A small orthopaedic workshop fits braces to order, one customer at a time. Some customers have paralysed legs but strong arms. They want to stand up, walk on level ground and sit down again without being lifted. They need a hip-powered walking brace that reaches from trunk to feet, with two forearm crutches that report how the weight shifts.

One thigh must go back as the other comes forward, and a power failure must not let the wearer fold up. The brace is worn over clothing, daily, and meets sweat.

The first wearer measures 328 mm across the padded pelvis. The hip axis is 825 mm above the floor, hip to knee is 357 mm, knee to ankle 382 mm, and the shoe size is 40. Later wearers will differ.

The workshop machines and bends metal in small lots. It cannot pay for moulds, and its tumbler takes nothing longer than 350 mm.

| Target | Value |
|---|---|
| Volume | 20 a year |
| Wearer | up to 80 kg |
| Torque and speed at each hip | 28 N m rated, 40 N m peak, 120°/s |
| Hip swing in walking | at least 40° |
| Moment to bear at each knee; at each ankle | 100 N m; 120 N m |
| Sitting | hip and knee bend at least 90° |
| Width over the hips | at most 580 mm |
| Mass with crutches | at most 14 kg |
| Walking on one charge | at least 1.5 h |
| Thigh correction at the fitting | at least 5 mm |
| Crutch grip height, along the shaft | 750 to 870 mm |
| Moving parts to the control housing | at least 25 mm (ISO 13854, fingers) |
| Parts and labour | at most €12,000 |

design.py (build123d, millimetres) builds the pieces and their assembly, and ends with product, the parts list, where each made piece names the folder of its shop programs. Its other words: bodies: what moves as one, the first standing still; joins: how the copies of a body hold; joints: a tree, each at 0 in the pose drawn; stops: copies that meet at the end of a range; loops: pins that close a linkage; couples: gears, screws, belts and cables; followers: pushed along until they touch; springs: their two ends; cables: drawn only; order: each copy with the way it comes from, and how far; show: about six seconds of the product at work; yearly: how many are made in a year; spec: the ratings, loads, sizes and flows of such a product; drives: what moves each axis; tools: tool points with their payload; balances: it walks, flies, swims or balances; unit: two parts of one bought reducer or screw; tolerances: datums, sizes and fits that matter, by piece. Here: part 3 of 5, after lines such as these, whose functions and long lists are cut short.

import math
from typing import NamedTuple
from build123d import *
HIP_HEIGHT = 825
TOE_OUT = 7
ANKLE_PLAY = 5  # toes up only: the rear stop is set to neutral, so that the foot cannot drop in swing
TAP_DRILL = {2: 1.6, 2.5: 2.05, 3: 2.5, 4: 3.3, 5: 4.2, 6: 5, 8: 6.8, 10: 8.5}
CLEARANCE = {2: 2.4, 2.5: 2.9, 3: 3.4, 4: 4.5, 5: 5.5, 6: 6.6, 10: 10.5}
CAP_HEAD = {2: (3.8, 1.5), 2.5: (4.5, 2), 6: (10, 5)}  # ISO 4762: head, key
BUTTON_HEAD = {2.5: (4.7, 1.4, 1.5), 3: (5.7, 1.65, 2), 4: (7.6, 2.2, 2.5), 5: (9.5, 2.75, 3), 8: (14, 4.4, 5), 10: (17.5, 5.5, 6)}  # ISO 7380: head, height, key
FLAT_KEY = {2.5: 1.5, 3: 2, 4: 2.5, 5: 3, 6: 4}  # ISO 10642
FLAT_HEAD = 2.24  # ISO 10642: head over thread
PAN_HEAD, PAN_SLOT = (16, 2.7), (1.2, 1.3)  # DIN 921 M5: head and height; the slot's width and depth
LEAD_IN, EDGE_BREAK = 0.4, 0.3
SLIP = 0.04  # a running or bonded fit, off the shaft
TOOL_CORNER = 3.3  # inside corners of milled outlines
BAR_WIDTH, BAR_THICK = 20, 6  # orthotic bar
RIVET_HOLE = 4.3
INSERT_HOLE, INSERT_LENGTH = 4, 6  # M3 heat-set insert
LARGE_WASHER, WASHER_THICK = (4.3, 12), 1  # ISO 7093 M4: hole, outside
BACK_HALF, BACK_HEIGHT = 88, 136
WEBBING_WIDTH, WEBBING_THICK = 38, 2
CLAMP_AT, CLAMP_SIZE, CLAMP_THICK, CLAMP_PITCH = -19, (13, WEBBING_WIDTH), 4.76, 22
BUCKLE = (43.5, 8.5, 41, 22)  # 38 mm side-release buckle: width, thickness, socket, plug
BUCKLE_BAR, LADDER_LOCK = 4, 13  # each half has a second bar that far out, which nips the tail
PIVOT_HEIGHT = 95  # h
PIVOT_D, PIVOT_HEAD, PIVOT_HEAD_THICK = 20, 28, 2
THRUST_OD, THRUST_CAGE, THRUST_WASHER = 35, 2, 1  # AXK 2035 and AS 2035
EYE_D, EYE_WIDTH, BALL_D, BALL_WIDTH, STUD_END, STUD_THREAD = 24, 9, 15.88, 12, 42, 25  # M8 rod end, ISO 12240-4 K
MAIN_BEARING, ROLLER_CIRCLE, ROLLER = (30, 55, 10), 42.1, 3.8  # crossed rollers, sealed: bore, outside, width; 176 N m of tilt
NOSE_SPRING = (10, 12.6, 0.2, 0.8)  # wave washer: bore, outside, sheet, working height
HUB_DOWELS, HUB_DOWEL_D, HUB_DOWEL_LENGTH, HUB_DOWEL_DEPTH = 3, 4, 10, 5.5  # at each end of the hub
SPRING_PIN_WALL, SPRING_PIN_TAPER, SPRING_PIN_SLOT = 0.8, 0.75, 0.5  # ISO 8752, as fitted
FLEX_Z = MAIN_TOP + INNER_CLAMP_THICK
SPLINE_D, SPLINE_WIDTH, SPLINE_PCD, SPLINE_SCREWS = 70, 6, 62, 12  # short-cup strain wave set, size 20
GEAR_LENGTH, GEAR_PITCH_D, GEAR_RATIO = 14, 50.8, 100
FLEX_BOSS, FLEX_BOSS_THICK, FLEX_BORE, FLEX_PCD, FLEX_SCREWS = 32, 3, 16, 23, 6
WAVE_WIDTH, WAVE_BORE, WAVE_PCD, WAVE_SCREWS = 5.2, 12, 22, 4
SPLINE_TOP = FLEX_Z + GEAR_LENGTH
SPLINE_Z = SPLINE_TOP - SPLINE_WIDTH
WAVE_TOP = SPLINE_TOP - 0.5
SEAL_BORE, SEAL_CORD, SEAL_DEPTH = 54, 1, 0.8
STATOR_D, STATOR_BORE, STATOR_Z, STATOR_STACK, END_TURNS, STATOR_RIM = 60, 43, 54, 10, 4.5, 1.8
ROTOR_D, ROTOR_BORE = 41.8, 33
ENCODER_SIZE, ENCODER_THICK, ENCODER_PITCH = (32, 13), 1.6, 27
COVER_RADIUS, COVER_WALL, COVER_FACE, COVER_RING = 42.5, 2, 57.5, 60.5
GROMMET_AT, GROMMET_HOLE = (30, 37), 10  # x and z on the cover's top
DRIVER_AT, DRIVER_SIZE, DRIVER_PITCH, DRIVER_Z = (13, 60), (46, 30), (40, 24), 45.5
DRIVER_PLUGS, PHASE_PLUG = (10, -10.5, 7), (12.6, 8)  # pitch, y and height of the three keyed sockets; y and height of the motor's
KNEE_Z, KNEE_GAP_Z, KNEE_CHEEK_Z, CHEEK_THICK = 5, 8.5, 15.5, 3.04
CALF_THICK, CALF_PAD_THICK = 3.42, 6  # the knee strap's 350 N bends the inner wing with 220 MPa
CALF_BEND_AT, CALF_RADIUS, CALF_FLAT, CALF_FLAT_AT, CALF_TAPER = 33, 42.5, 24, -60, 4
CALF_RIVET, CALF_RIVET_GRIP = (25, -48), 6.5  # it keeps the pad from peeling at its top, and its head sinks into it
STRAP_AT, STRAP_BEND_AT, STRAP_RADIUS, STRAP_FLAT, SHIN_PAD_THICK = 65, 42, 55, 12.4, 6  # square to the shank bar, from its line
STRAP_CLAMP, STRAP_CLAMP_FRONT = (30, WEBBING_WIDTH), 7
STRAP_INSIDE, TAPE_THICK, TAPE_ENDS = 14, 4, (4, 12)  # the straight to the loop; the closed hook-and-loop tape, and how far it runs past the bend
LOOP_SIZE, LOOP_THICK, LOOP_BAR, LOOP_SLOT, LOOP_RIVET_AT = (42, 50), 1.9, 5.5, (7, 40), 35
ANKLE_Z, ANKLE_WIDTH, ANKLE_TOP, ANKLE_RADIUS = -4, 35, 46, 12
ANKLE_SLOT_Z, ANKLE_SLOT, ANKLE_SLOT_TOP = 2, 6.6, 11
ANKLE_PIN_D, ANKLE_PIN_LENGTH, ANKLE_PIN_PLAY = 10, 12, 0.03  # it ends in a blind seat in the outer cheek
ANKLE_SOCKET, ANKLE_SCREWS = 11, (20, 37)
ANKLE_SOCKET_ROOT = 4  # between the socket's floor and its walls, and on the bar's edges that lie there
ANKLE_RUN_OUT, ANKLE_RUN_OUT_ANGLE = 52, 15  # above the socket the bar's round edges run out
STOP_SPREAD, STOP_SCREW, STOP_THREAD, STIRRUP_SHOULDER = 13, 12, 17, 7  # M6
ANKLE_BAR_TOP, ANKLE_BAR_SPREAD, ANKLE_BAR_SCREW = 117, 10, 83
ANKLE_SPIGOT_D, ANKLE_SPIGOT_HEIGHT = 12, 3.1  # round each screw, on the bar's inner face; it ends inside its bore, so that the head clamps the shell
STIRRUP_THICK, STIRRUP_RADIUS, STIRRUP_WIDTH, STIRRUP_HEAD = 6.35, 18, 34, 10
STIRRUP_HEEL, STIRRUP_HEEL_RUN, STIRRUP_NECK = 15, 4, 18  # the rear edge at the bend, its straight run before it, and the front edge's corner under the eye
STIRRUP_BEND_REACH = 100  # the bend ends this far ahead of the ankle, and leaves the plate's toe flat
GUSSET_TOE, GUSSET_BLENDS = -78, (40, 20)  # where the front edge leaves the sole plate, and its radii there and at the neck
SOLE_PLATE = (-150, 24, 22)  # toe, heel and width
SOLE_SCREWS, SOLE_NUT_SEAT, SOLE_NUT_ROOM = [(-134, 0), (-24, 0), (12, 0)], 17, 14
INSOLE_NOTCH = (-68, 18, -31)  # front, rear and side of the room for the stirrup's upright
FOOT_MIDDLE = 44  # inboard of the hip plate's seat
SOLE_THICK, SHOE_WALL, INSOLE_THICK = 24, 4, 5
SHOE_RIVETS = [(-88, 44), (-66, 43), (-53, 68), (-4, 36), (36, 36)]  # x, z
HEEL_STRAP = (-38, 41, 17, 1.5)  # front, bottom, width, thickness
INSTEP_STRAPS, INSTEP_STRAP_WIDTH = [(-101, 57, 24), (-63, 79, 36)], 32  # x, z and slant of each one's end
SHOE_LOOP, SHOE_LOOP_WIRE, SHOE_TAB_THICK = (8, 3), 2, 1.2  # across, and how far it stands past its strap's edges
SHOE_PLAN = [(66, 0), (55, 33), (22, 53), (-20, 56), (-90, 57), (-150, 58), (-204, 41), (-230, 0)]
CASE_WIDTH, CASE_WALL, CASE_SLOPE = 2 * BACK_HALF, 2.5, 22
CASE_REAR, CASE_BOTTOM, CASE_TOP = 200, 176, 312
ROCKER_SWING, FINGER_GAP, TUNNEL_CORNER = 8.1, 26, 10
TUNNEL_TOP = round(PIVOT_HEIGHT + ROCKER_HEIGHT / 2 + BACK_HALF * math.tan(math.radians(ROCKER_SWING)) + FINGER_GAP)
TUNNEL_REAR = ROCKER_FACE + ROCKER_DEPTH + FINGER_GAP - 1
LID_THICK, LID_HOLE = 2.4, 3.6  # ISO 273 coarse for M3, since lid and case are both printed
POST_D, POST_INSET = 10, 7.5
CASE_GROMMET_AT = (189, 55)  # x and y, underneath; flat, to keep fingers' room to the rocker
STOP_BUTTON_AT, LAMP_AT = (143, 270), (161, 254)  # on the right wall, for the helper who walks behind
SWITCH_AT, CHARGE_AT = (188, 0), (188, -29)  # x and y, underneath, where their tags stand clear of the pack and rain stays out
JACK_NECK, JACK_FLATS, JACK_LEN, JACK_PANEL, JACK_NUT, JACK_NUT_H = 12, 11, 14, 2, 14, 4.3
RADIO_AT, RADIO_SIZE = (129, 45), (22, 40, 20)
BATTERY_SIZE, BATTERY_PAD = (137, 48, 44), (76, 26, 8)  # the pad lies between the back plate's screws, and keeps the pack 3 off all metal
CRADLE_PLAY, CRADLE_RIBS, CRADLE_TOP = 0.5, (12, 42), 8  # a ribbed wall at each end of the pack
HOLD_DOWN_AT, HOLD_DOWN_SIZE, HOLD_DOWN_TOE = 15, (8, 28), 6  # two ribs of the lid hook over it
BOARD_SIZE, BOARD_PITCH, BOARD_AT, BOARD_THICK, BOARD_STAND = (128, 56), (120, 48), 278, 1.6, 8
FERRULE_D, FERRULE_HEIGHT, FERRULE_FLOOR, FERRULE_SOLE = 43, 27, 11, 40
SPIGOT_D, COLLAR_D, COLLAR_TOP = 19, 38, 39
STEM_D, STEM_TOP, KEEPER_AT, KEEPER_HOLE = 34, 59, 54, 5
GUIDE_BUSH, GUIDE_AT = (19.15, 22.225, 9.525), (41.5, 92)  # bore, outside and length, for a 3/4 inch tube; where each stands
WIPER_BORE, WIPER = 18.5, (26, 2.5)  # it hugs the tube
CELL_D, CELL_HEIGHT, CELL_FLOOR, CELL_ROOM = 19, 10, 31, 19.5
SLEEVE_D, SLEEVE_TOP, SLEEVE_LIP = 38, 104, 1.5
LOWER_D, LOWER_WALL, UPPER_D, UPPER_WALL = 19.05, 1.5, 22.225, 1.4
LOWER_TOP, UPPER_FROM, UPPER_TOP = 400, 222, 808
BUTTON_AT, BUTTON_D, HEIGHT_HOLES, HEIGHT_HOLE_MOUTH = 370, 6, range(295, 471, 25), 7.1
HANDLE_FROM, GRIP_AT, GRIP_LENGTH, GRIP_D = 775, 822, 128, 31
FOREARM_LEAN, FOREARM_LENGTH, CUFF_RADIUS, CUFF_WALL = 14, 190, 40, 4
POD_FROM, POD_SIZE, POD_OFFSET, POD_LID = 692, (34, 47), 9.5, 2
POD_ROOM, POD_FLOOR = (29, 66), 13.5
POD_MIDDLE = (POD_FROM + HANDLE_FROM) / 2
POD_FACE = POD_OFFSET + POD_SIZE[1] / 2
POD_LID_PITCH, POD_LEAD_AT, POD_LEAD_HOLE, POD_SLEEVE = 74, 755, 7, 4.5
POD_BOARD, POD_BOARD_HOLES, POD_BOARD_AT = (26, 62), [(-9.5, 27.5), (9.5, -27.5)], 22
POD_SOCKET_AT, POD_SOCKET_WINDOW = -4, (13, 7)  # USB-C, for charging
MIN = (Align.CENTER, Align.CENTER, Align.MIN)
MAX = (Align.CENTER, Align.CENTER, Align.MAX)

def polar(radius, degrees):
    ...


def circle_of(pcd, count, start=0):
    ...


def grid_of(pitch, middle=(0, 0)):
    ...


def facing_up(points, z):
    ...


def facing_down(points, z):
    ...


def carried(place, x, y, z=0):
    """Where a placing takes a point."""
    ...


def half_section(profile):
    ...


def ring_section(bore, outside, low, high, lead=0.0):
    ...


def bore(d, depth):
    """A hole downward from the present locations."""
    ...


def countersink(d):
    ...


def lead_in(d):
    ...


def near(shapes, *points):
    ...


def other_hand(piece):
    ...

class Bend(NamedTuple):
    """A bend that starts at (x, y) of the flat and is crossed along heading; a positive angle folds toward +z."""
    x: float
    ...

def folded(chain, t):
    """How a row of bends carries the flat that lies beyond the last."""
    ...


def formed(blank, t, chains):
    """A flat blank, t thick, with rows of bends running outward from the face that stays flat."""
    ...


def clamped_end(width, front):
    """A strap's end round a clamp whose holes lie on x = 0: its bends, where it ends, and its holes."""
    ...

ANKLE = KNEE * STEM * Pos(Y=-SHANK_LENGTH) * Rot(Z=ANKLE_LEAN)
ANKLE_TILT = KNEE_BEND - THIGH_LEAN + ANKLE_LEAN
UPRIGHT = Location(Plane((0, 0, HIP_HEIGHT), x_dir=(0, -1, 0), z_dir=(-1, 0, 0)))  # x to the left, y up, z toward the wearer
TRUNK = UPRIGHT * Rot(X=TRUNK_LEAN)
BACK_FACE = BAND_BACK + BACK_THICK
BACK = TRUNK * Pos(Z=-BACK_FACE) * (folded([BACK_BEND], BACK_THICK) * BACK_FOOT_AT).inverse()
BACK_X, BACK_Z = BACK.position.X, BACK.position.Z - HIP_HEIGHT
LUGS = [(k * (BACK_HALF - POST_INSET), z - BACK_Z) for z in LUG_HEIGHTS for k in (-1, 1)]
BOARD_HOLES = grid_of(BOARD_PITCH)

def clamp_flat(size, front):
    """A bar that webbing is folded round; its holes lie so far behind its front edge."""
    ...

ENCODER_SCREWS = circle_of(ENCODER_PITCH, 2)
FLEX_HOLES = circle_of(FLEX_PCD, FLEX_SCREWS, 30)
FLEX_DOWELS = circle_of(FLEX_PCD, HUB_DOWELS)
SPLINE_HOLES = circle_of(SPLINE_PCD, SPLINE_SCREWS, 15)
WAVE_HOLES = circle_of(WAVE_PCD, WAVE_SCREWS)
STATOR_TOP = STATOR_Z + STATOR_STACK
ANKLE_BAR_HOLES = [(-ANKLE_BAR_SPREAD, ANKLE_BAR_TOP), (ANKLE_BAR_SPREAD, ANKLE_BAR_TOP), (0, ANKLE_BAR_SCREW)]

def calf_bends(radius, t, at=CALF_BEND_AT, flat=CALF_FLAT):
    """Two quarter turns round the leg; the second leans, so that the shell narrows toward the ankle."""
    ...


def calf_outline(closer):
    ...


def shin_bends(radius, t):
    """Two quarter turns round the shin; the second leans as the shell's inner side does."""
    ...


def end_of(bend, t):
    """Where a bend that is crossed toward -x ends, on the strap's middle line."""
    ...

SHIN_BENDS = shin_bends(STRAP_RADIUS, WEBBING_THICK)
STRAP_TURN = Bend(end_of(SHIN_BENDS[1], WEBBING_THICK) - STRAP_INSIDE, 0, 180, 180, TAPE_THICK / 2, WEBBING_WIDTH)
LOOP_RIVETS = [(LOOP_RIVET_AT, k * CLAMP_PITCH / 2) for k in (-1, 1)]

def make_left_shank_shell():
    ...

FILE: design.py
def make_right_shank_shell():
    return other_hand(make_left_shank_shell())


def calf_pad_flat():
    with BuildSketch() as blank:
        add(calf_outline((CALF_THICK + CALF_PAD_THICK) / 2))
        with Locations(CALF_RIVET):
            Circle(RIVET_HOLE / 2, mode=Mode.SUBTRACT)
    return blank.sketch, CALF_PAD_THICK, [calf_bends(CALF_RADIUS - CALF_PAD_THICK, CALF_PAD_THICK)]


def make_left_calf_pad():
    with BuildPart() as pad:
        add(formed(*calf_pad_flat()))
    return pad.part


def make_right_calf_pad():
    return other_hand(make_left_calf_pad())


def strap_clamp_flat():
    return clamp_flat(STRAP_CLAMP, STRAP_CLAMP_FRONT)


def make_strap_clamp():
    with BuildPart() as clamp:
        extrude(strap_clamp_flat()[0], CLAMP_THICK)
    return clamp.part


def strap_loop_flat():
    with BuildSketch() as blank:
        length, width = LOOP_SIZE
        Polygon(*[(x, k * y) for k in (-1, 1) for x, y in [(0, width / 2), (2 * LOOP_BAR + LOOP_SLOT[0], width / 2), (length, (CLAMP_PITCH + 12) / 2)][::-k]], align=None)
        fillet(blank.vertices(), 5)
        with Locations((LOOP_BAR, 0)):
            RectangleRounded(*LOOP_SLOT, 1, align=(Align.MIN, Align.CENTER), mode=Mode.SUBTRACT)
        with Locations(LOOP_RIVETS):
            Circle(RIVET_HOLE / 2, mode=Mode.SUBTRACT)
    return blank.sketch, LOOP_THICK, []


def make_strap_loop():
    with BuildPart() as loop:
        extrude(strap_loop_flat()[0], LOOP_THICK)
    return loop.part


def knee_strap_flat():
    back = Bend(end_of(STRAP_TURN, WEBBING_THICK) - STRAP_INSIDE, 0, 180 - CALF_TAPER, 90, STRAP_RADIUS + WEBBING_THICK + TAPE_THICK, WEBBING_WIDTH)
    free_end = end_of(back, WEBBING_THICK) - TAPE_ENDS[1]
    hem, sewn_end, holes = clamped_end(STRAP_CLAMP[0], STRAP_CLAMP_FRONT)
    with BuildSketch() as blank:
        with Locations((free_end, 0)):
            Rectangle(sewn_end - free_end, WEBBING_WIDTH, align=(Align.MIN, Align.CENTER))
        add(holes, mode=Mode.SUBTRACT)
    return blank.sketch, WEBBING_THICK, [[*SHIN_BENDS, STRAP_TURN, back], hem]


def make_left_knee_strap():
    """Sewn round a bar that is screwed to the knee. Its free end goes through the loop and back, which halves the 350 N on its tape."""
    with BuildPart() as strap:
        add(formed(*knee_strap_flat()))
    return strap.part


def make_right_knee_strap():
    return other_hand(make_left_knee_strap())


def strap_tape_flat():
    bend = SHIN_BENDS[1]._replace(radius=STRAP_RADIUS + WEBBING_THICK)
    start, end = bend.x + TAPE_ENDS[1], end_of(bend, TAPE_THICK) - TAPE_ENDS[0]
    with BuildSketch() as blank, Locations((end, 0)):
        Rectangle(start - end, WEBBING_WIDTH, align=(Align.MIN, Align.CENTER))
    return blank.sketch, TAPE_THICK, [[bend]]


def make_left_strap_tape():
    """41 cm2, which holds 330 N."""
    with BuildPart() as tape:
        add(formed(*strap_tape_flat()))
    return tape.part


def make_right_strap_tape():
    return other_hand(make_left_strap_tape())


def shin_pad_flat():
    bends = shin_bends(STRAP_RADIUS - SHIN_PAD_THICK, SHIN_PAD_THICK)
    start, end = 10 - STRAP_BEND_AT, end_of(bends[1], SHIN_PAD_THICK) - 7
    with BuildSketch() as blank, Locations((end, 0)):
        RectangleRounded(start - end, WEBBING_WIDTH + 10, 4, align=(Align.MIN, Align.CENTER))
    return blank.sketch, SHIN_PAD_THICK, [bends]


def make_left_shin_pad():
    with BuildPart() as pad:
        add(formed(*shin_pad_flat()))
    return pad.part


def make_right_shin_pad():
    return other_hand(make_left_shin_pad())


ANKLE_FACE = KNEE_Z + BAR_THICK
ANKLE_SOCKET_CORNER = ANKLE_SOCKET_ROOT + 0.3
ANKLE_BAR_CORNER = ANKLE_SOCKET_CORNER + 0.2


def ankle_bar_rounding():
    """The line that the rounding of the bar's inner edges follows: round its foot, then off its sides."""
    half, top = BAR_WIDTH / 2, ANKLE_BAR_TOP + BAR_WIDTH
    side = [(half, ANKLE_SOCKET + 2), (half, ANKLE_RUN_OUT), (half + (top - ANKLE_RUN_OUT) * math.tan(math.radians(ANKLE_RUN_OUT_ANGLE)), top)]
    with BuildSketch(Plane.XY.offset(KNEE_Z)) as outline:
        Polygon(*side, *[(-x, y) for x, y in reversed(side)], align=None)
        fillet([v for v in outline.vertices() if v.Y < ANKLE_BAR_TOP], ANKLE_BAR_CORNER)
    return outline.sketch


def make_ankle_bar():
    """Steel: it bends with 345 MPa at each step. It is a close fit in its socket, and bonded there, so that the socket's walls take the moment and not the screws.
    At the shell three spigots take it, each bonded in a bored hole."""
    with BuildPart() as bar:
        extrude(ankle_bar_rounding(), amount=BAR_THICK)
        fillet(bar.edges().group_by(Axis.Z)[0], ANKLE_SOCKET_ROOT)
        with BuildSketch(Plane.XY.offset(KNEE_Z)) as outline:
            with Locations((0, ANKLE_SOCKET + 2)):
                Rectangle(BAR_WIDTH, ANKLE_BAR_TOP - ANKLE_SOCKET - 2, align=(Align.CENTER, Align.MIN))
            with Locations((0, ANKLE_BAR_TOP)):
                RectangleRounded(2 * ANKLE_BAR_SPREAD + 18, 16, 5)
            fillet([v for v in outline.vertices() if abs(abs(v.X) - BAR_WIDTH / 2) < 0.01], TOOL_CORNER + 0.2)
        extrude(amount=BAR_THICK, mode=Mode.INTERSECT)
        with Locations(facing_up(ANKLE_BAR_HOLES, KNEE_Z)):
            Cylinder((ANKLE_SPIGOT_D - SLIP) / 2, ANKLE_SPIGOT_HEIGHT, align=MAX)
        chamfer(bar.edges().group_by(Axis.Z)[0], EDGE_BREAK)
        with Locations(ANKLE_BAR_HOLES):
            Hole(5 / 2)
        with Locations([(0, y, ANKLE_FACE) for y in ANKLE_SCREWS]):
            Hole(CLEARANCE[4] / 2)
            countersink(4)
    return bar.part


STOP_CHANNELS = [Pos(k * STOP_SPREAD, ANKLE_TOP, ANKLE_SLOT_Z) * Rot(X=-90) for k in (-1, 1)]
ANKLE_PIVOT = Pos(Z=ANKLE_Z) * Rot(X=180)


def ankle_socket():
    with BuildSketch(Plane.XY.offset(KNEE_Z)) as socket, Locations((0, ANKLE_SOCKET + 2)):
        RectangleRounded(BAR_WIDTH + SLIP, ANKLE_TOP, ANKLE_SOCKET_CORNER, align=(Align.CENTER, Align.MIN))
    return socket.sketch


def make_ankle_body():
    """Forks over the stirrup; in each channel a hardened pin stops it, and a screw behind the pin sets the stop.
    The channels run close under the socket's walls, so these stand on a round root."""
    half = ANKLE_WIDTH / 2
    with BuildPart() as body:
        with BuildSketch(Plane.XY.offset(ANKLE_Z)) as outline:
            Polygon((-half, ANKLE_TOP), (-half, -3), (-8, -ANKLE_RADIUS), (8, -ANKLE_RADIUS), (half, -3), (half, ANKLE_TOP), align=None)
            fillet([v for v in outline.vertices() if v.Y < 0], 8)
        extrude(amount=ANKLE_FACE - ANKLE_Z)
        extrude(ankle_socket(), amount=BAR_THICK, mode=Mode.SUBTRACT)
        fillet(body.edges().filter_by_position(Axis.Z, KNEE_Z - 0.01, KNEE_Z + 0.01).sort_by(Axis.Y)[:-1], ANKLE_SOCKET_ROOT)
        with Locations((0, ANKLE_SLOT_TOP, ANKLE_SLOT_Z)):
            Box(2 * ANKLE_WIDTH, ANKLE_TOP, ANKLE_SLOT, align=(Align.CENTER, Align.MAX, Align.CENTER), mode=Mode.SUBTRACT)
        with Locations(ANKLE_PIVOT):
            bore(ANKLE_PIN_D, ANKLE_PIN_LENGTH)
            lead_in(ANKLE_PIN_D)
        Hole(3 / 2)
        with Locations([(0, y) for y in ANKLE_SCREWS]):
            Hole(4 / 2)
        with Locations(STOP_CHANNELS):
            bore(TAP_DRILL[6], ANKLE_TOP - STIRRUP_SHOULDER + 2)
            bore(6, STOP_THREAD)
    return body.part


def ankle_pivot_section(d):
    return [(CLEARANCE[3], -ANKLE_PIN_LENGTH), (d, -ANKLE_PIN_LENGTH, 0.3), (d, 0, 0.3), (FLAT_HEAD * 3, 0), (CLEARANCE[3], (CLEARANCE[3] - FLAT_HEAD * 3) / 2)]


def make_ankle_pivot():
    """A hardened, ground and greased bush, which a screw draws on to its seat. The stop puts 9.2 kN on it: 145 MPa in the stirrup's ground eye."""
    with BuildPart() as pivot:
        revolve(half_section(ankle_pivot_section(ANKLE_PIN_D - ANKLE_PIN_PLAY)), Axis.Z)
    return pivot.part


STIRRUP_BEND = Bend(0, -FOOT_MIDDLE - ANKLE_SLOT_Z + STIRRUP_THICK / 2 + STIRRUP_RADIUS, -90, 90, STIRRUP_RADIUS, STIRRUP_BEND_REACH)
STIRRUP_EYE = STIRRUP_BEND.y - STIRRUP_BEND.allowance(STIRRUP_THICK) - (ANKLE.position.Z - SOLE_THICK - STIRRUP_THICK - STIRRUP_BEND.radius)
STIRRUP_BORE = folded([STIRRUP_BEND], STIRRUP_THICK) * Pos(Y=STIRRUP_EYE) * Rot(X=180)
STIRRUP_SCREWS = [Rot(Z=TOE_OUT) * p for p in facing_up(SOLE_SCREWS, STIRRUP_THICK)]


def stirrup_outline():
    eye = Pos(Y=STIRRUP_EYE) * Rot(Z=-ANKLE_TILT)
    at_eye = lambda x, y, turn=0: tuple(carried(eye * Rot(Z=turn), x, y))[:2]
    in_shoe = lambda x, y: tuple(carried(Rot(Z=TOE_OUT), x, y))[:2]
    (toe, heel, width), side = SOLE_PLATE, STIRRUP_WIDTH / 2
    plate = [in_shoe(x, k * width / 2) for x, k in ((toe, -1), (toe, 1), (heel, 1), (heel, -1))]
    gusset, neck, heel_root = in_shoe(GUSSET_TOE, -width / 2), at_eye(-side, STIRRUP_NECK), (STIRRUP_HEEL, STIRRUP_BEND.y + STIRRUP_HEEL_RUN)
    shoulders = [at_eye(side, -STIRRUP_SHOULDER), at_eye(0, -STIRRUP_SHOULDER), at_eye(0, -STIRRUP_SHOULDER, -ANKLE_PLAY), at_eye(-side, -STIRRUP_SHOULDER, -ANKLE_PLAY)]
    with BuildSketch() as outline:
        Polygon(gusset, *plate, heel_root, (STIRRUP_HEEL, STIRRUP_BEND.y - STIRRUP_BEND.allowance(STIRRUP_THICK) - 6), at_eye(side, 14), *shoulders, neck, align=None)
        with Locations(eye):
            Circle(STIRRUP_HEAD)
        head_roots = [at_eye(k * STIRRUP_SHOULDER, -STIRRUP_SHOULDER) for k in (-1, 1)]
        for points, radius in (([gusset], GUSSET_BLENDS[0]), ([neck], GUSSET_BLENDS[1]), ([*plate, heel_root], 10), (head_roots, 4)):
            fillet(near(outline.vertices(), *points), radius)
    return outline.sketch


def stirrup_flat():
    return stirrup_outline(), STIRRUP_THICK, [[STIRRUP_BEND]]


def make_left_stirrup():
    """Sole plate, gusset and upright in one piece, hardened after bending. The wearer rolls over the forefoot on it with up to 120 N m, which gives 515 MPa at the gusset's foot."""
    with BuildPart() as stirrup:
        add(formed(*stirrup_flat()))
        with Locations(STIRRUP_BORE):
            bore(ANKLE_PIN_D, STIRRUP_THICK)
        with Locations(STIRRUP_SCREWS):
            bore(CLEARANCE[4], STIRRUP_THICK)
            countersink(4)
    return stirrup.part


def make_right_stirrup():
    return other_hand(make_left_stirrup())


def shoe_plan(z, inset=0.0, toe=SHOE_PLAN[-1][0], heel=SHOE_PLAN[0][0], width=1.0):
    """The shoe's outline at a height, drawn in toward the instep."""
    along = lambda x: x * (heel - inset) / SHOE_PLAN[0][0] if x > 0 else x * (toe + inset) / SHOE_PLAN[-1][0]
    half = [(along(x), y * (width - inset / 56), z) for x, y in SHOE_PLAN]
    return Face(Wire([Edge.make_spline(half + [(x, -y, z) for x, y, _ in half[-2:0:-1]], periodic=True, parameters=list(range(2 * len(half) - 1)))]))


def shoe_floor():
    return shoe_plan(0, SHOE_WALL + 1, SHOE_PLAN[-1][0] + 5)


def footbed_flat():
    with BuildSketch() as blank:
        add(shoe_floor())
        add(Rot(Z=-TOE_OUT) * Face(stirrup_outline().face().outer_wire().offset_2d(0.4)), mode=Mode.SUBTRACT)
    return blank.sketch, STIRRUP_THICK, []


def make_footbed():
    """Lies round the sole plate and level with it, so that the whole foot is borne; it is turned over for the right shoe."""
    with BuildPart() as footbed:
        extrude(footbed_flat()[0], STIRRUP_THICK, dir=(0, 0, 1))
    return footbed.part


def insole_flat():
    front, rear, side = INSOLE_NOTCH
    with BuildSketch() as blank:
        add(shoe_floor())
        with Locations(Rot(Z=-TOE_OUT) * Pos(front, side)):
            RectangleRounded(rear - front, FOOT_MIDDLE, 4, align=(Align.MIN, Align.MAX), mode=Mode.SUBTRACT)
    return blank.sketch, INSOLE_THICK, []


def make_insole():
    with BuildPart() as insole:
        extrude(insole_flat()[0], INSOLE_THICK, dir=(0, 0, 1))
    return insole.part


# ================================================================ control unit
CASE = UPRIGHT * Pos(0, CASE_BOTTOM, -CASE_REAR) * Rot(X=CASE_SLOPE)  # the lid's seat is z = 0
CASE_LENGTH = (CASE_TOP - CASE_BOTTOM) / math.cos(math.radians(CASE_SLOPE))
IN_CASE = CASE.inverse()
LID_SCREWS = [(k * (BACK_HALF - POST_INSET - 10 * (y > 50)), y) for y in (POST_INSET + 2, CASE_LENGTH - POST_INSET) for k in (-1, 1)]
CASE_GROMMETS = [p * Rot(Z=90) for p in facing_down([(CASE_GROMMET_AT[0], k * CASE_GROMMET_AT[1]) for k in (-1, 1)], HIP_HEIGHT + CASE_BOTTOM)]
STOP_BUTTON, LAMP = (Pos(x, BACK_HALF, HIP_HEIGHT + z) * Rot(X=-90) for x, z in (STOP_BUTTON_AT, LAMP_AT))
SWITCH, CHARGE = (p * Rot(Z=turn) for p, turn in zip(facing_down([SWITCH_AT, CHARGE_AT], HIP_HEIGHT + CASE_BOTTOM), (90, 0)))
BATTERY = TRUNK * Pos(0, TUNNEL_TOP + CASE_WALL + CRADLE_PLAY + BATTERY_SIZE[1] / 2, -BACK_FACE) * Rot(Y=180)
BATTERY_REAR = BATTERY_PAD[2] + BATTERY_SIZE[2]
RADIO = Pos(RADIO_AT[0], -RADIO_AT[1], HIP_HEIGHT + CASE_TOP)


def case_block(inset):
    """Upright walls, as seen from behind."""
    with BuildPart() as block:
        with BuildSketch(Plane(IN_CASE * UPRIGHT * Pos(0, (CASE_BOTTOM + CASE_TOP) / 2, -BACK_X))):
            RectangleRounded(CASE_WIDTH - 2 * inset, CASE_TOP - CASE_BOTTOM - 2 * inset, 7 - inset)
        extrude(amount=-CASE_REAR)
    return block.part


def rocker_tunnel(wall):
    with BuildPart() as tunnel:
        with BuildSketch(Plane(IN_CASE * TRUNK * Pos(0, TUNNEL_TOP + wall, -TUNNEL_REAR - wall) * Rot(Y=-90))):
            RectangleRounded(PIVOT_HEIGHT, PIVOT_HEIGHT, TUNNEL_CORNER + wall, align=(Align.MIN, Align.MAX))
        extrude(amount=CASE_WIDTH, both=True)
    return tunnel.part


def make_control_case():
    with BuildPart() as case:
        add(case_block(0))
        add(case_block(CASE_WALL), mode=Mode.SUBTRACT)
        add(rocker_tunnel(CASE_WALL))
        with Locations([IN_CASE * BACK * Pos(p) for p in LUGS]):
            Box(2 * POST_INSET - 3, POST_D, CASE_REAR, align=MAX)
        with Locations(LID_SCREWS):
            Cylinder(POST_D / 2 + 1, 12, align=MIN)
        for k in (-1, 1):
            wall = IN_CASE * BATTERY * Pos(k * (BATTERY_SIZE[0] / 2 + CRADLE_PLAY), CRADLE_TOP)
            outward = Align.MIN if k > 0 else Align.MAX
            with Locations(wall * Pos(Z=CRADLE_RIBS[0])):
                Box(CASE_WALL, BATTERY_SIZE[1], CRADLE_RIBS[1] - CRADLE_RIBS[0], align=(outward, Align.MAX, Align.MIN))
            with Locations([wall * Pos(Z=z) for z in CRADLE_RIBS]):
                Box(BACK_HALF, BATTERY_SIZE[1], CASE_WALL, align=(outward, Align.MAX, Align.CENTER))
        add(case_block(0), mode=Mode.INTERSECT)
        add(rocker_tunnel(0), mode=Mode.SUBTRACT)
        split(bisect_by=Plane.XY, keep=Keep.TOP)
        split(bisect_by=Plane(IN_CASE * TRUNK * Pos(Z=-BACK_FACE - 0.1)), keep=Keep.BOTTOM)
        with Locations([IN_CASE * BACK * Pos(p) for p in LUGS], facing_down(LID_SCREWS, 0)):
            bore(INSERT_HOLE, INSERT_LENGTH + 2)
        for places, d in ((CASE_GROMMETS, GROMMET_HOLE), ([STOP_BUTTON], 16.2), ([CHARGE], JACK_NECK + 0.3), ([LAMP], 5.2), ([RADIO], 7)):
            with Locations([IN_CASE * p for p in places]):
                bore(d, CASE_WALL + 1)
        with Locations(IN_CASE * SWITCH):
            Box(19.3, 13, CASE_WALL + 1, align=MAX, mode=Mode.SUBTRACT)
    return case.part


def make_control_lid():
    with BuildPart() as lid:
        with Locations([IN_CASE * BATTERY * Pos(k * HOLD_DOWN_AT, BATTERY_SIZE[1] / 2 - HOLD_DOWN_TOE, BATTERY_REAR - HOLD_DOWN_TOE) for k in (-1, 1)]):
            Box(*HOLD_DOWN_SIZE, BATTERY_SIZE[2], align=MIN)
        with Locations(IN_CASE * BATTERY * Pos(Z=BATTERY_REAR + 0.1)):
            Box(BATTERY_SIZE[0], BATTERY_SIZE[1] + 2 * CRADLE_PLAY, BATTERY_SIZE[2], align=MAX, mode=Mode.SUBTRACT)
        split(bisect_by=Plane.XY, keep=Keep.TOP)
        with BuildSketch(), Locations((0, CASE_LENGTH / 2)):
            RectangleRounded(CASE_WIDTH, CASE_LENGTH, 7)
        extrude(amount=-LID_THICK)
        chamfer(lid.edges().group_by(Axis.Z)[0], 1.5)
        with Locations(facing_down(LID_SCREWS, -LID_THICK)):
            Hole(LID_HOLE / 2)
            countersink(3)
    return lid.part


def battery_pad_flat():
    with BuildSketch() as blank:
        RectangleRounded(*BATTERY_PAD[:2], 3)
    return blank.sketch, BATTERY_PAD[2], []


def make_battery_pad():
    with BuildPart() as pad:
        extrude(battery_pad_flat()[0], BATTERY_PAD[2])
    return pad.part


def make_controller_board():
    with BuildPart() as board:
        with BuildSketch():
            Rectangle(*BOARD_SIZE)
            with Locations(BOARD_HOLES):
                Circle(3.2 / 2, mode=Mode.SUBTRACT)
        extrude(amount=BOARD_THICK)
    return board.part


# ================================================================ crutch
CELL_TOP = CELL_FLOOR + CELL_HEIGHT
CELL_PLUNGER = [(0, FERRULE_FLOOR), (SPIGOT_D, FERRULE_FLOOR, 1), (SPIGOT_D, FERRULE_HEIGHT), (COLLAR_D, FERRULE_HEIGHT, 0.6), (COLLAR_D, COLLAR_TOP, 0.6), (STEM_D - SLIP, COLLAR_TOP),
                (STEM_D - SLIP, STEM_TOP, 0.6), (GUIDE_BUSH[1], STEM_TOP, 0.6), (GUIDE_BUSH[1], GUIDE_AT[0]), (CELL_ROOM, GUIDE_AT[0]), (CELL_ROOM, CELL_FLOOR), (0, CELL_FLOOR)]
PLUNGER_GROOVE = (COLLAR_D - 3, 32, 34)
WIPER_AT, SLEEVE_ROOF = SLEEVE_TOP - WIPER[1], GUIDE_AT[1] - SLEEVE_LIP
CELL_SLEEVE = [(STEM_D, COLLAR_TOP, LEAD_IN), (SLEEVE_D, COLLAR_TOP, 0.6), (SLEEVE_D, SLEEVE_TOP, 4), (WIPER[0], SLEEVE_TOP), (WIPER[0], WIPER_AT), (GUIDE_BUSH[1], WIPER_AT, LEAD_IN),
               (GUIDE_BUSH[1], GUIDE_AT[1]), (CELL_ROOM, GUIDE_AT[1]), (CELL_ROOM, SLEEVE_ROOF), (STEM_D, SLEEVE_ROOF)]
SLEEVE_GROOVE = (SLEEVE_D - 1.6, 57, 58.5)
KEEPERS = [Rot(Z=a) * Pos(0, SLEEVE_D / 2, KEEPER_AT) * Rot(X=-90) for a in (0, 180)]


def make_cell_plunger():
    """Presses the load cell against the tube's end. With the sleeve, it slides on the tube in two lined bushes, 50 apart, whose friction is 3% of the load."""
    with BuildPart() as plunger:
        revolve(half_section(CELL_PLUNGER), Axis.Z)
        revolve(half_section(ring_section(PLUNGER_GROOVE[0], 2 * COLLAR_D, *PLUNGER_GROOVE[1:])), Axis.Z, mode=Mode.SUBTRACT)
        with Locations(KEEPERS):
            bore(4, SLEEVE_D / 2)
    return plunger.part


def make_cell_sleeve():
    with BuildPart() as sleeve:
        revolve(half_section(CELL_SLEEVE), Axis.Z)
        revolve(half_section(ring_section(SLEEVE_GROOVE[0], 2 * SLEEVE_D, *SLEEVE_GROOVE[1:])), Axis.Z, mode=Mode.SUBTRACT)
        with Locations(KEEPERS):
            bore(CLEARANCE[4], SLEEVE_D / 2)
    return sleeve.part


def make_lower_tube():
    with BuildPart() as tube:
        revolve(half_section(ring_section(LOWER_D - 2 * LOWER_WALL, LOWER_D, CELL_TOP, LOWER_TOP)), Axis.Z)
        with Locations(KEEPERS):  # the keepers stand free in these holes, until the tip is lifted
            bore(KEEPER_HOLE, SLEEVE_D / 2)
        with Locations(Pos(Z=BUTTON_AT) * Rot(X=90)):
            Cylinder((BUTTON_D + 0.1) / 2, UPPER_D, mode=Mode.SUBTRACT)
    return tube.part


UPPER_TUBE = ring_section(UPPER_D - 2 * UPPER_WALL, UPPER_D, UPPER_FROM, UPPER_TOP, LEAD_IN)
HEIGHT_SETTINGS = [Pos(0, -k * UPPER_D / 2, z) * Rot(X=k * 90) for k in (1, -1) for z in HEIGHT_HOLES]


def make_upper_tube():
    with BuildPart() as tube:
        revolve(half_section(UPPER_TUBE), Axis.Z)
        with Locations(HEIGHT_SETTINGS):
            bore(BUTTON_D + 0.1, UPPER_D / 2)
            Cone(0, HEIGHT_HOLE_MOUTH / 2, HEIGHT_HOLE_MOUTH / 2, align=MAX, mode=Mode.SUBTRACT)
        with Locations(Pos(0, -UPPER_D / 2, POD_LEAD_AT) * Rot(X=90)):
            bore(POD_LEAD_HOLE, UPPER_D / 2)
    return tube.part


POD = Pos(Z=POD_MIDDLE) * Rot(X=90)  # z stands out of the lid
POD_LID_HOLES = circle_of(POD_LID_PITCH, 2, 90)


def make_crutch_pod():
    """Holds the load cell's amplifier, its radio and their cell."""
    with BuildPart() as pod:
        with BuildSketch(Plane.XZ.offset(-(HANDLE_FROM - POD_FROM) / 2)) as outline:
            with Locations((0, POD_OFFSET)):
                Rectangle(*POD_SIZE)
            fillet(outline.vertices().group_by(Axis.Y)[0], 14)
            Circle(UPPER_D / 2 + 0.15, mode=Mode.SUBTRACT)
        extrude(amount=HANDLE_FROM - POD_FROM)
        with BuildSketch(Plane.XY.offset(POD_FLOOR)):
            RectangleRounded(*POD_ROOM, 1)
        extrude(amount=POD_FACE, mode=Mode.SUBTRACT)
        with Locations(facing_up(POD_BOARD_HOLES, POD_FLOOR)):
            Cylinder(3, POD_BOARD_AT - POD_FLOOR, align=MIN)
        with Locations(facing_up(POD_BOARD_HOLES, POD_BOARD_AT), facing_up(POD_LID_HOLES, POD_FACE)):
            bore(1.75, 7)
        with Locations((0, POD_LEAD_AT - POD_MIDDLE, POD_FLOOR)):
            bore(POD_LEAD_HOLE, POD_FLOOR)
        with Locations((POD_SIZE[0] / 2, POD_SOCKET_AT, POD_BOARD_AT + 2 * BOARD_THICK)):
            Box(POD_SIZE[0] / 3, *POD_SOCKET_WINDOW, mode=Mode.SUBTRACT)
    return pod.part


def make_pod_lid():
    with BuildPart() as lid:
        Box(POD_SIZE[0], HANDLE_FROM - POD_FROM, POD_LID, align=MIN)
        chamfer(lid.edges().group_by(Axis.Z)[-1], 1)
        with Locations(POD_LID_HOLES):
            Hole(2.6 / 2)
    return lid.part


def make_crutch_board():
    with BuildPart() as board:
        with BuildSketch():
            Rectangle(*POD_BOARD)
            with Locations(POD_BOARD_HOLES):
                Circle(2.7 / 2, mode=Mode.SUBTRACT)
        extrude(amount=BOARD_THICK)
    return board.part


# ================================================================ bought parts
def key_socket(key, depth):
    extrude(Face(Wire.make_polygon([polar(key / math.sqrt(3), 60 * k) for k in range(6)])).moved(Pos(Z=depth[0])), depth[1] - depth[0], dir=(0, 0, 1), mode=Mode.SUBTRACT)


def shank_of(d, length):
    return [(0, -length), (d, -length, 0.1 * d)]


def make_cap_screw(d, length):
    head, key = CAP_HEAD[d]
    with BuildPart() as screw:
        revolve(half_section([*shank_of(d, length), (d, 0), (head, 0), (head, d, 0.1 * d), (0, d)]), Axis.Z)
        key_socket(key, (0.4 * d, d))
    return screw.part

def make_button_screw(d, length):
    head, height, key = BUTTON_HEAD[d]
    with BuildPart() as screw:
        with BuildSketch(Plane.XZ):
            with BuildLine():
                Polyline((0.2 * head, height), (0, height), (0, -length), (0.4 * d, -length), (d / 2, 0.1 * d - length), (d / 2, 0), (head / 2, 0), (head / 2, 0.15 * height))
                RadiusArc((head / 2, 0.15 * height), (0.2 * head, height), -0.55 * head)
            make_face()
        revolve(axis=Axis.Z)
        key_socket(key, (0.3 * height, height))
    return screw.part


def make_pan_screw(length):
    """M5, with a large slotted head."""
    head, height = PAN_HEAD
    with BuildPart() as screw:
        revolve(half_section([*shank_of(5, length), (5, 0), (head, 0), (head, height), (0, height)]), Axis.Z)
        fillet(screw.edges().sort_by(Axis.Z)[-1], height / 2)
        with Locations((0, 0, height)):
            Box(PAN_SLOT[0], head, PAN_SLOT[1], align=MAX, mode=Mode.SUBTRACT)
    return screw.part


def make_flat_screw(d, length):
    with BuildPart() as screw:
        revolve(half_section([*shank_of(d, length), (d, -(FLAT_HEAD - 1) * d / 2), (FLAT_HEAD * d, 0), (0, 0)]), Axis.Z)
        key_socket(FLAT_KEY[d], (-0.45 * d, 0))
    return screw.part


def make_set_screw(d, length):
    with BuildPart() as screw:
        revolve(half_section([*shank_of(d, length), (d, 0), (0, 0)]), Axis.Z)
        key_socket(d / 2, (-0.6 * d, 0))
    return screw.part


def make_tapping_screw():
    """2.2 x 6.5, pan head."""
    with BuildPart() as screw:
        revolve(half_section([(0, -6.5), (0.4, -6.5), (2.2, -4.7), (2.2, 0), (4.2, 0), (4.2, 1.8, 0.7), (0, 1.8)]), Axis.Z)
        with Locations(Pos(Z=1.8), Pos(Z=1.8) * Rot(Z=90)):
            Box(2.2, 0.5, 1, align=MAX, mode=Mode.SUBTRACT)
    return screw.part


def make_nut(d, flats, height):
    with BuildPart() as nut:
        with BuildSketch():
            RegularPolygon(flats / 2, 6, major_radius=False)
        extrude(amount=height)
        revolve(half_section([(d, 0), (flats * 1.17, 0, 0.08 * flats), (flats * 1.17, height, 0.08 * flats), (d, height)]), Axis.Z, mode=Mode.INTERSECT)
    return nut.part


def make_ring(bore_d, outside, height, lead=0.0):
    """Washers, bushes and the like."""
    with BuildPart() as ring:
        revolve(half_section(ring_section(bore_d, outside, 0, height, lead)), Axis.Z)
    return ring.part


def make_large_washer():
    return make_ring(*LARGE_WASHER, WASHER_THICK)


def make_lock_nut():
    """M6, with a nylon insert."""
    with BuildPart() as nut:
        add(make_nut(6, 10, 5.2))
        revolve(half_section([(6, 5), (9.4, 5), (9.4, 7, 0.7), (6, 7)]), Axis.Z)
    return nut.part


def make_insert():
    with BuildPart() as insert:
        revolve(half_section(ring_section(3, INSERT_HOLE, -INSERT_LENGTH, 0)), Axis.Z)
    return insert.part


def make_pin(d, length, lead=LEAD_IN):
    with BuildPart() as pin:
        Cylinder(d / 2, length, align=MIN)
        chamfer(pin.edges().filter_by(GeomType.CIRCLE), lead)
    return pin.part


def make_spring_pin(d, length):
    """Its slot faces +y, which is turned into the line of the load."""
    with BuildPart() as pin:
        Cylinder(d / 2, length, align=MIN)
        chamfer(pin.edges().filter_by(GeomType.CIRCLE), SPRING_PIN_TAPER, SPRING_PIN_WALL / 2)
        Hole(d / 2 - SPRING_PIN_WALL)
        Box(SPRING_PIN_SLOT, d, length, align=(Align.CENTER, Align.MIN, Align.MIN), mode=Mode.SUBTRACT)
    return pin.part


def make_rivet(grip):
    with BuildPart() as rivet:
        with BuildSketch(Plane.XZ):
            with BuildLine():
                Polyline((3.5, 0), (2, 0), (2, -grip), (3.5, -grip))
                RadiusArc((3.5, -grip), (0, -grip - 2.4), 3.8)
                Line((0, -grip - 2.4), (0, 2.4))
                RadiusArc((0, 2.4), (3.5, 0), 3.8)
            make_face()
        revolve(axis=Axis.Z)
    return rivet.part


def ball_row(sizes, play=0.0):
    return Pos(Z=sizes[2] / 2) * Solid.make_torus(sizes[3] / 2 - 0.3, 0.7 + play)


def make_inner_ring(sizes):
    with BuildPart() as ring:
        revolve(half_section(ring_section(sizes[0], sizes[3], 0, sizes[2], 0.2)), Axis.Z)
        add(ball_row(sizes))
    return ring.part


def make_outer_ring(sizes):
    """With its cage and seals."""
    _, outside, width, inner = sizes
    land = outside - 0.3 * (outside - sizes[0])
    with BuildPart() as ring:
        revolve(half_section([(inner + 0.1, 0.3), (land, 0.3), (land, 0), (outside, 0, 0.3), (outside, width, 0.3), (land, width), (land, width - 0.3), (inner + 0.1, width - 0.3)]), Axis.Z)
        add(ball_row(sizes, 0.03), mode=Mode.SUBTRACT)
    return ring.part


ROLLER_TRACK = ROLLER / math.sqrt(2)


def make_roller_outer_ring():
    """Of the crossed roller bearing; the V is the rollers' track."""
    _, outside, width = MAIN_BEARING
    land, h = ROLLER_CIRCLE + 0.5, ROLLER_TRACK
    with BuildPart() as ring:
        revolve(half_section([(land, 0), (outside, 0, 0.5), (outside, width, 0.5), (land, width), (land, width / 2 + h), (land + 2 * h, width / 2), (land, width / 2 - h)]), Axis.Z)
        revolve(half_section(ring_section(outside - 0.8, outside + 1, width / 2 - 0.2, width / 2 + 0.2)), Axis.Z, mode=Mode.SUBTRACT)
    return ring.part


def make_roller_inner_ring():
    bore_d, _, width = MAIN_BEARING
    land, h = ROLLER_CIRCLE - 0.5, ROLLER_TRACK
    with BuildPart() as ring:
        revolve(half_section([(bore_d, 0, 0.5), (land, 0), (land, width / 2 - h), (ROLLER_CIRCLE, width / 2 - h), (ROLLER_CIRCLE + 2 * h, width / 2), (ROLLER_CIRCLE, width / 2 + h),
                              (land, width / 2 + h), (land, width), (bore_d, width, 0.5)]), Axis.Z)
    return ring.part


def make_wave_washer():
    """Three waves, pressed to its working height."""
    bore_d, outside, sheet, height = NOSE_SPRING
    rim = lambda d: Edge.make_spline([(*polar(d / 2, a), (height - sheet) * math.cos(math.radians(1.5 * a)) ** 2) for a in range(0, 360, 10)], periodic=True)
    with BuildPart() as washer:
        extrude(Face.make_surface_from_curves(rim(bore_d), rim(outside)), sheet, dir=(0, 0, 1))
    return washer.part


def make_thrust_cage():
    with BuildPart() as cage:
        revolve(half_section(ring_section(PIVOT_D + 0.1, THRUST_OD, 0.3, THRUST_CAGE - 0.3)), Axis.Z)
        with Locations((0, 0, THRUST_CAGE / 2)), PolarLocations((PIVOT_D + THRUST_OD) / 4, 20):
            Cylinder(THRUST_CAGE / 2, 4.5, rotation=(0, 90, 0))
    return cage.part


def make_rod_end_body():
    """The ball's bore runs along x, and the stud along +z."""
    with BuildPart() as body:
        Cylinder(EYE_D / 2, EYE_WIDTH, rotation=(0, 90, 0))
        fillet(body.edges().filter_by(GeomType.CIRCLE), 1.3)
        revolve(half_section([(0, 10), (8.8, 10), (8.8, 13.5), (8, STUD_END - STUD_THREAD), (8, STUD_END, 1), (0, STUD_END)]), Axis.Z)
        Sphere(BALL_D / 2 + 0.03, mode=Mode.SUBTRACT)
    return body.part


def make_rod_end_ball():
    with BuildPart() as ball:
        Sphere(BALL_D / 2)
        Box(BALL_D, BALL_D, BALL_WIDTH, mode=Mode.INTERSECT)
        Hole(8 / 2)
    return ball.part


def make_circular_spline():
    with BuildPart() as spline:
        revolve(half_section(ring_section(GEAR_PITCH_D + 0.1, SPLINE_D, SPLINE_Z, SPLINE_TOP, LEAD_IN)), Axis.Z)
        with Locations(SPLINE_HOLES):
            Hole(CLEARANCE[3] / 2)
    return spline.part


def make_flexspline():
    outside, inside, boss_top = GEAR_PITCH_D - 0.3, GEAR_PITCH_D - 1.7, FLEX_Z + FLEX_BOSS_THICK
    with BuildPart() as cup:
        revolve(half_section([(FLEX_BORE, FLEX_Z, 0.3), (FLEX_BOSS, FLEX_Z), (FLEX_BOSS, FLEX_Z + 0.3), (outside, FLEX_Z + 0.3, 1.2), (outside, SPLINE_TOP), (inside, SPLINE_TOP),
                              (inside, FLEX_Z + 0.9, 0.9), (FLEX_BOSS, FLEX_Z + 0.9), (FLEX_BOSS, boss_top), (FLEX_BORE, boss_top)]), Axis.Z)
        with Locations(FLEX_HOLES):
            Hole(CLEARANCE[4] / 2)
        with Locations(FLEX_DOWELS):
            Hole(HUB_DOWEL_D / 2)
    return cup.part


def make_wave_generator():
    with BuildPart() as plug:
        revolve(half_section(ring_section(WAVE_BORE, GEAR_PITCH_D - 2, WAVE_TOP - WAVE_WIDTH, WAVE_TOP, 0.3)), Axis.Z)
        revolve(half_section(ring_section(39.5, 44.5, WAVE_TOP - 2.4, WAVE_TOP)), Axis.Z, mode=Mode.SUBTRACT)
        with Locations((0, 0, WAVE_TOP - 2.4)), PolarLocations(21, 23):
            Sphere(1.7)
        with Locations(WAVE_HOLES):
            Hole(CLEARANCE[3] / 2)
    return plug.part


def make_seal():
    with BuildPart() as seal:
        Torus((SEAL_BORE + SEAL_CORD) / 2, SEAL_CORD / 2)
    return seal.part


def make_stator_stack():
    with BuildPart() as stack:
        revolve(half_section(ring_section(STATOR_BORE, STATOR_D, STATOR_Z, STATOR_TOP, 0.2)), Axis.Z)
        with Locations((0, 0, STATOR_Z)), PolarLocations(STATOR_BORE / 2, 18):
            Box(2.4, 1.2, STATOR_STACK, align=MIN, mode=Mode.SUBTRACT)
    return stack.part


def make_end_turns():
    with BuildPart() as turns:
        revolve(half_section([(STATOR_BORE + 2.6, 0), (STATOR_D - 2 * STATOR_RIM, 0), (STATOR_D - 2 * STATOR_RIM, END_TURNS, 1.3), (STATOR_BORE + 2.6, END_TURNS, 1.3)]), Axis.Z)
        with Locations((0, 0, 1.2)), PolarLocations(STATOR_D / 2 - 4, 18):
            Box(10, 0.9, END_TURNS, align=MIN, mode=Mode.SUBTRACT)
    return turns.part


def make_rotor():
    with BuildPart() as rotor:
        revolve(half_section(ring_section(ROTOR_BORE, ROTOR_D, STATOR_Z, STATOR_TOP, 0.2)), Axis.Z)
        with Locations((0, 0, STATOR_Z)), PolarLocations(ROTOR_D / 2, 20):
            Box(4.8, 0.5, STATOR_STACK, align=MIN, mode=Mode.SUBTRACT)
    return rotor.part


def make_encoder():
    """Its chip looks down at the magnet; its socket is on top."""
    with BuildPart() as module:
        with BuildSketch():
            RectangleRounded(*ENCODER_SIZE, 2)
            with Locations(ENCODER_SCREWS):
                Circle(2.2 / 2, mode=Mode.SUBTRACT)
        extrude(amount=ENCODER_THICK)
        Box(4.4, 5, 1, align=MAX)
        with Locations((0, 3, ENCODER_THICK)):
            Box(8, 4.2, 2.9, align=MIN)
    return module.part


def make_driver():
    """Board with its six transistors, capacitors, and keyed sockets for supply, encoders and motor."""
    pitch, row, height = DRIVER_PLUGS
    with BuildPart() as driver:
        with BuildSketch():
            RectangleRounded(*DRIVER_SIZE, 2)
            with Locations(grid_of(DRIVER_PITCH)):
                Circle(2.5 / 2, mode=Mode.SUBTRACT)
        extrude(amount=BOARD_THICK)
        with Locations((0, 0, BOARD_THICK)):
            with Locations((0, 7)), GridLocations(5.6, 0, 6, 1):
                Box(4.9, 6, 1, align=MIN)
            with Locations((-6, 0), (5, 0)):
                Box(7, 7, 1.2, align=MIN)
            with Locations((-18, 0), (18, 0)):
                Cylinder(4, 10, align=MIN)
            with Locations((0, row)), GridLocations(pitch, 0, 3, 1):
                Box(8.5, 6, height, align=MIN)
            with Locations((0, PHASE_PLUG[0])):
                Box(13, 4.5, PHASE_PLUG[1], align=MIN)
    return driver.part


def make_grommet():
    with BuildPart() as grommet:
        revolve(half_section([(6, -COVER_WALL - 1.5), (13, -COVER_WALL - 1.5, 0.6), (13, -COVER_WALL), (GROMMET_HOLE, -COVER_WALL), (GROMMET_HOLE, 0), (13, 0), (13, 1.5, 0.6), (6, 1.5)]), Axis.Z)
    return grommet.part


def make_case_grommet():
    """Its one flange lies inside, where a pull on the lead presses it against the wall."""
    with BuildPart() as bush:
        revolve(half_section([(6, -CASE_WALL - 1.5), (13, -CASE_WALL - 1.5, 0.6), (13, -CASE_WALL), (GROMMET_HOLE, -CASE_WALL), (GROMMET_HOLE, 0), (6, 0)]), Axis.Z)
    return bush.part


def make_cable_tie():
    """Drawn tight round the hip lead, behind the grommet: it takes a pull off the plug."""
    with BuildPart() as tie:
        Cylinder(4, 2.5, align=MAX)
        Box(4.6, 7, 2.5, align=(Align.CENTER, Align.MIN, Align.MAX))
        Hole(6 / 2)
    return tie.part


def make_lead_sleeve(d, wall, length):
    """Lines a hole in metal where a lead passes."""
    with BuildPart() as sleeve:
        revolve(half_section(ring_section(d - 2 * wall, d, -length, 0)), Axis.Z)
    return sleeve.part


def buckle_half(length, way):
    """The outside of socket or plug, with the two bars of its ladder lock."""
    width, thick = BUCKLE[:2]
    with BuildPart() as half:
        with BuildSketch(Plane.XZ):
            Polygon((0, 0), (0, thick), (way * (length - 17), thick), (way * (length - 6), 0.76 * thick), (way * length, 0.72 * thick), (way * length, 0.28 * thick), (way * (length - 6), 0.24 * thick), (way * (length - 17), 0), align=None)
        extrude(amount=width / 2, both=True)
        with BuildSketch(Plane.XY.offset(0.45 * thick)):
            with Locations((way * (length + LADDER_LOCK / 2 - 2), 0)):
                RectangleRounded(LADDER_LOCK + 4, width, 2)
            with Locations((way * (length + (LADDER_LOCK - BUCKLE_BAR) / 2), 0)):
                Rectangle(LADDER_LOCK - BUCKLE_BAR, WEBBING_WIDTH + 1, mode=Mode.SUBTRACT)
        extrude(amount=0.27 * thick)
        with Locations((way * (length - 1.5 * BUCKLE_BAR), 0)):
            Box(BUCKLE_BAR, WEBBING_WIDTH + 1, 3 * thick, mode=Mode.SUBTRACT)
    return half.part


def make_buckle_socket():
    with BuildPart() as socket:
        add(buckle_half(BUCKLE[2], -1))
        with Locations((-17, -27), (-17, 27)):
            Cylinder(11, 3 * BUCKLE[1], mode=Mode.SUBTRACT)
        with Locations((0, 0, BUCKLE[1] / 2)):
            Box(52, 36.5, 5.5, mode=Mode.SUBTRACT)
    return socket.part


def make_buckle_plug():
    with BuildPart() as plug:
        add(buckle_half(BUCKLE[3], 1))
        with BuildSketch(Plane.XY.offset(1.7)):
            Polygon((1, 14), (1, 18), (-10.5, 18), (-11.5, 20.5), (-18, 20), (-25, 12), (-22, 11), (-14, 14), align=None)
            mirror(about=Plane.XZ)
            Rectangle(44, 5)
            with Locations((2, 0)):
                Rectangle(40, 50, align=(Align.MIN, Align.CENTER), mode=Mode.SUBTRACT)
        extrude(amount=5.1)
    return plug.part


def make_shoe_sole():
    """A rocker sole: the toe springs up."""
    with BuildPart() as sole:
        loft([shoe_plan(0, 3), shoe_plan(SOLE_THICK / 2), shoe_plan(SOLE_THICK)])
        with BuildSketch(Plane.XZ):
            with BuildLine():
                Polyline((-236, 21), (-236, -1), (-140, -1), (-140, 0))
                RadiusArc((-140, 0), (-236, 21), 230)
            make_face()
            Polygon((50, -1), (70, -1), (70, 9), align=None)
        extrude(amount=70, both=True, mode=Mode.SUBTRACT)
        with Locations(facing_up(SOLE_SCREWS, SOLE_NUT_SEAT)):  # drilled for the stirrup's screws
            Hole(CLEARANCE[4] / 2)
            bore(SOLE_NUT_ROOM, SOLE_NUT_SEAT)
    return sole.part


SHOE_LAST = [(SOLE_THICK, -230, 66, 1), (44, -222, 66, 0.99), (64, -152, 63, 0.98), (86, -100, 59, 0.86), (112, -62, 54, 0.66)]  # height, toe, heel, width


def shoe_last(inset):
    return Solid.make_loft([shoe_plan(z, inset, *rest).outer_wire() for z, *rest in SHOE_LAST])


SHOE_STRAPS = [*[(*end, INSTEP_STRAP_WIDTH) for end in INSTEP_STRAPS], (HEEL_STRAP[0], HEEL_STRAP[1] + HEEL_STRAP[2] / 2, -90, HEEL_STRAP[2])]


def shoe_loops(straps):
    """At each strap's end; the shoes are alike, so both have them on the left."""
    last = shoe_last(0)
    hits = [(*last.find_intersection_points(Axis((x, -100, z), (0, 1, 0)))[0], Vector(1, 0, 0).rotate(Axis.Y, -slant)) for x, z, slant, _ in straps]
    return [Location(Plane(at, x_dir=along - Vector(0, along.dot(normal) / normal.Y, 0), z_dir=normal)) * Pos(Z=SHOE_LOOP_WIRE / 2) for at, normal, along in hits]


def make_shoe_loop(strap):
    with BuildPart() as loop:
        with BuildSketch():
            RectangleRounded(strap + 2 * SHOE_LOOP[1], SHOE_LOOP[0], SHOE_LOOP_WIRE + 0.5)
            RectangleRounded(strap + 2 * (SHOE_LOOP[1] - SHOE_LOOP_WIRE), SHOE_LOOP[0] - 2 * SHOE_LOOP_WIRE, 0.5, mode=Mode.SUBTRACT)
        extrude(amount=SHOE_LOOP_WIRE / 2, both=True)
        fillet(loop.edges().group_by(Axis.Z)[0] + loop.edges().group_by(Axis.Z)[-1], 0.45 * SHOE_LOOP_WIRE)
    return loop.part


def shoe_rivets():
    """On the upper's outside, facing out."""
    last = shoe_last(0)
    hits = [last.find_intersection_points(Axis((x, 100 * k, z), (0, -k, 0)))[0] for k in (-1, 1) for x, z in SHOE_RIVETS]
    return [Location(Plane(at, z_dir=normal)) for at, normal in hits]


def make_shoe_upper():
    """An open-toed cast shoe: heel counter, low quarters, a strap round the heel and two over the foot."""
    with BuildPart() as upper:
        with BuildSketch(Plane.XZ):
            for x, z, slant, width in SHOE_STRAPS:
                with Locations(Pos(x, z) * Rot(Z=slant)):
                    Rectangle(width, 120, align=(Align.CENTER, Align.MIN))
        extrude(amount=70, both=True)
        add(shoe_last(-HEEL_STRAP[3]), mode=Mode.INTERSECT)
        add(shoe_last(0))
        add(shoe_last(SHOE_WALL), mode=Mode.SUBTRACT)
        for mode, d, more in ((Mode.ADD, SHOE_LOOP_WIRE + 2 * SHOE_TAB_THICK, 0), (Mode.SUBTRACT, SHOE_LOOP_WIRE + 0.3, 2 * SHOE_LOOP[1])):
            for loop, (*_, width) in zip(shoe_loops(SHOE_STRAPS), SHOE_STRAPS):  # the strap and its tab are sewn round the loop's bars
                with Locations([loop * Pos(Y=k * (SHOE_LOOP[0] - SHOE_LOOP_WIRE) / 2) * Rot(Y=90) for k in (-1, 1)]):
                    Cylinder(d / 2, width + more, mode=mode)
        with Locations([p * Pos(Z=1) for p in shoe_rivets()]):
            bore(RIVET_HOLE, SHOE_WALL + 3)
        with BuildSketch(Plane.XZ):
            with BuildLine():
                FilletPolyline((70, 120), (70, 99), (36, 97), (24, 63), (-40, 61), (-44, 98), (-58, 120), radius=7)
                Line((-58, 120), (70, 120))
            make_face()
            with BuildLine():
                FilletPolyline((-240, 80), (-240, 41), (-170, 40), (-124, 46), (-146, 80), radius=8)
                Line((-146, 80), (-240, 80))
            make_face()
            Polygon((-76, 62), (-72, 65), (-100, 100), (-106, 97), align=None)
        extrude(amount=70, both=True, mode=Mode.SUBTRACT)
    return upper.part


def make_ferrule():
    with BuildPart() as ferrule:
        Cylinder(FERRULE_D / 2, FERRULE_HEIGHT, align=MIN)
        fillet(ferrule.edges().group_by(Axis.Z)[-1], 2.5)
        with Locations((0, 0, FERRULE_SOLE)):
            Sphere(FERRULE_SOLE, mode=Mode.INTERSECT)
        with Locations((0, 0, FERRULE_HEIGHT)):
            bore(SPIGOT_D - 0.6, FERRULE_HEIGHT - FERRULE_FLOOR)
    return ferrule.part


def make_load_cell():
    with BuildPart() as cell:
        revolve(half_section([(0, CELL_FLOOR), (5, CELL_FLOOR), (5, CELL_FLOOR + 1.5), (CELL_D, CELL_FLOOR + 1.5, 0.3), (CELL_D, CELL_TOP, 0.3), (5, CELL_TOP), (5, CELL_TOP + 3), (0, CELL_TOP + 3)]), Axis.Z)
    return cell.part


def make_snap_button():
    """A bent leaf with two buttons, along y."""
    seat = math.sqrt((LOWER_D - 2 * LOWER_WALL) ** 2 - BUTTON_D ** 2) / 2 - 0.05
    with BuildPart() as clip:
        with BuildSketch(Plane.YZ):
            Polygon(*[(k * y, z) for k in (1, -1) for y, z in [(2.6, -32), (seat, -5), (seat, 5), (seat - 0.5, 5), (seat - 0.5, -5), (2.2, -31.5)][::k]], align=None)
        extrude(amount=BUTTON_D / 2, both=True)
        with Locations([Rot(X=a) * Pos(Z=seat - 0.2) for a in (90, -90)]):
            Cylinder(BUTTON_D / 2, UPPER_D / 2 + 1.6 - seat, align=MIN)
        fillet(clip.edges().group_by(Axis.Y)[0] + clip.edges().group_by(Axis.Y)[-1], 2)
    return clip.part


FOREARM = Pos(Z=GRIP_AT - 6) * Rot(Y=FOREARM_LEAN)
GRIP_NOSE = Pos(-GRIP_LENGTH, 0, GRIP_AT) * Rot(Y=-90)
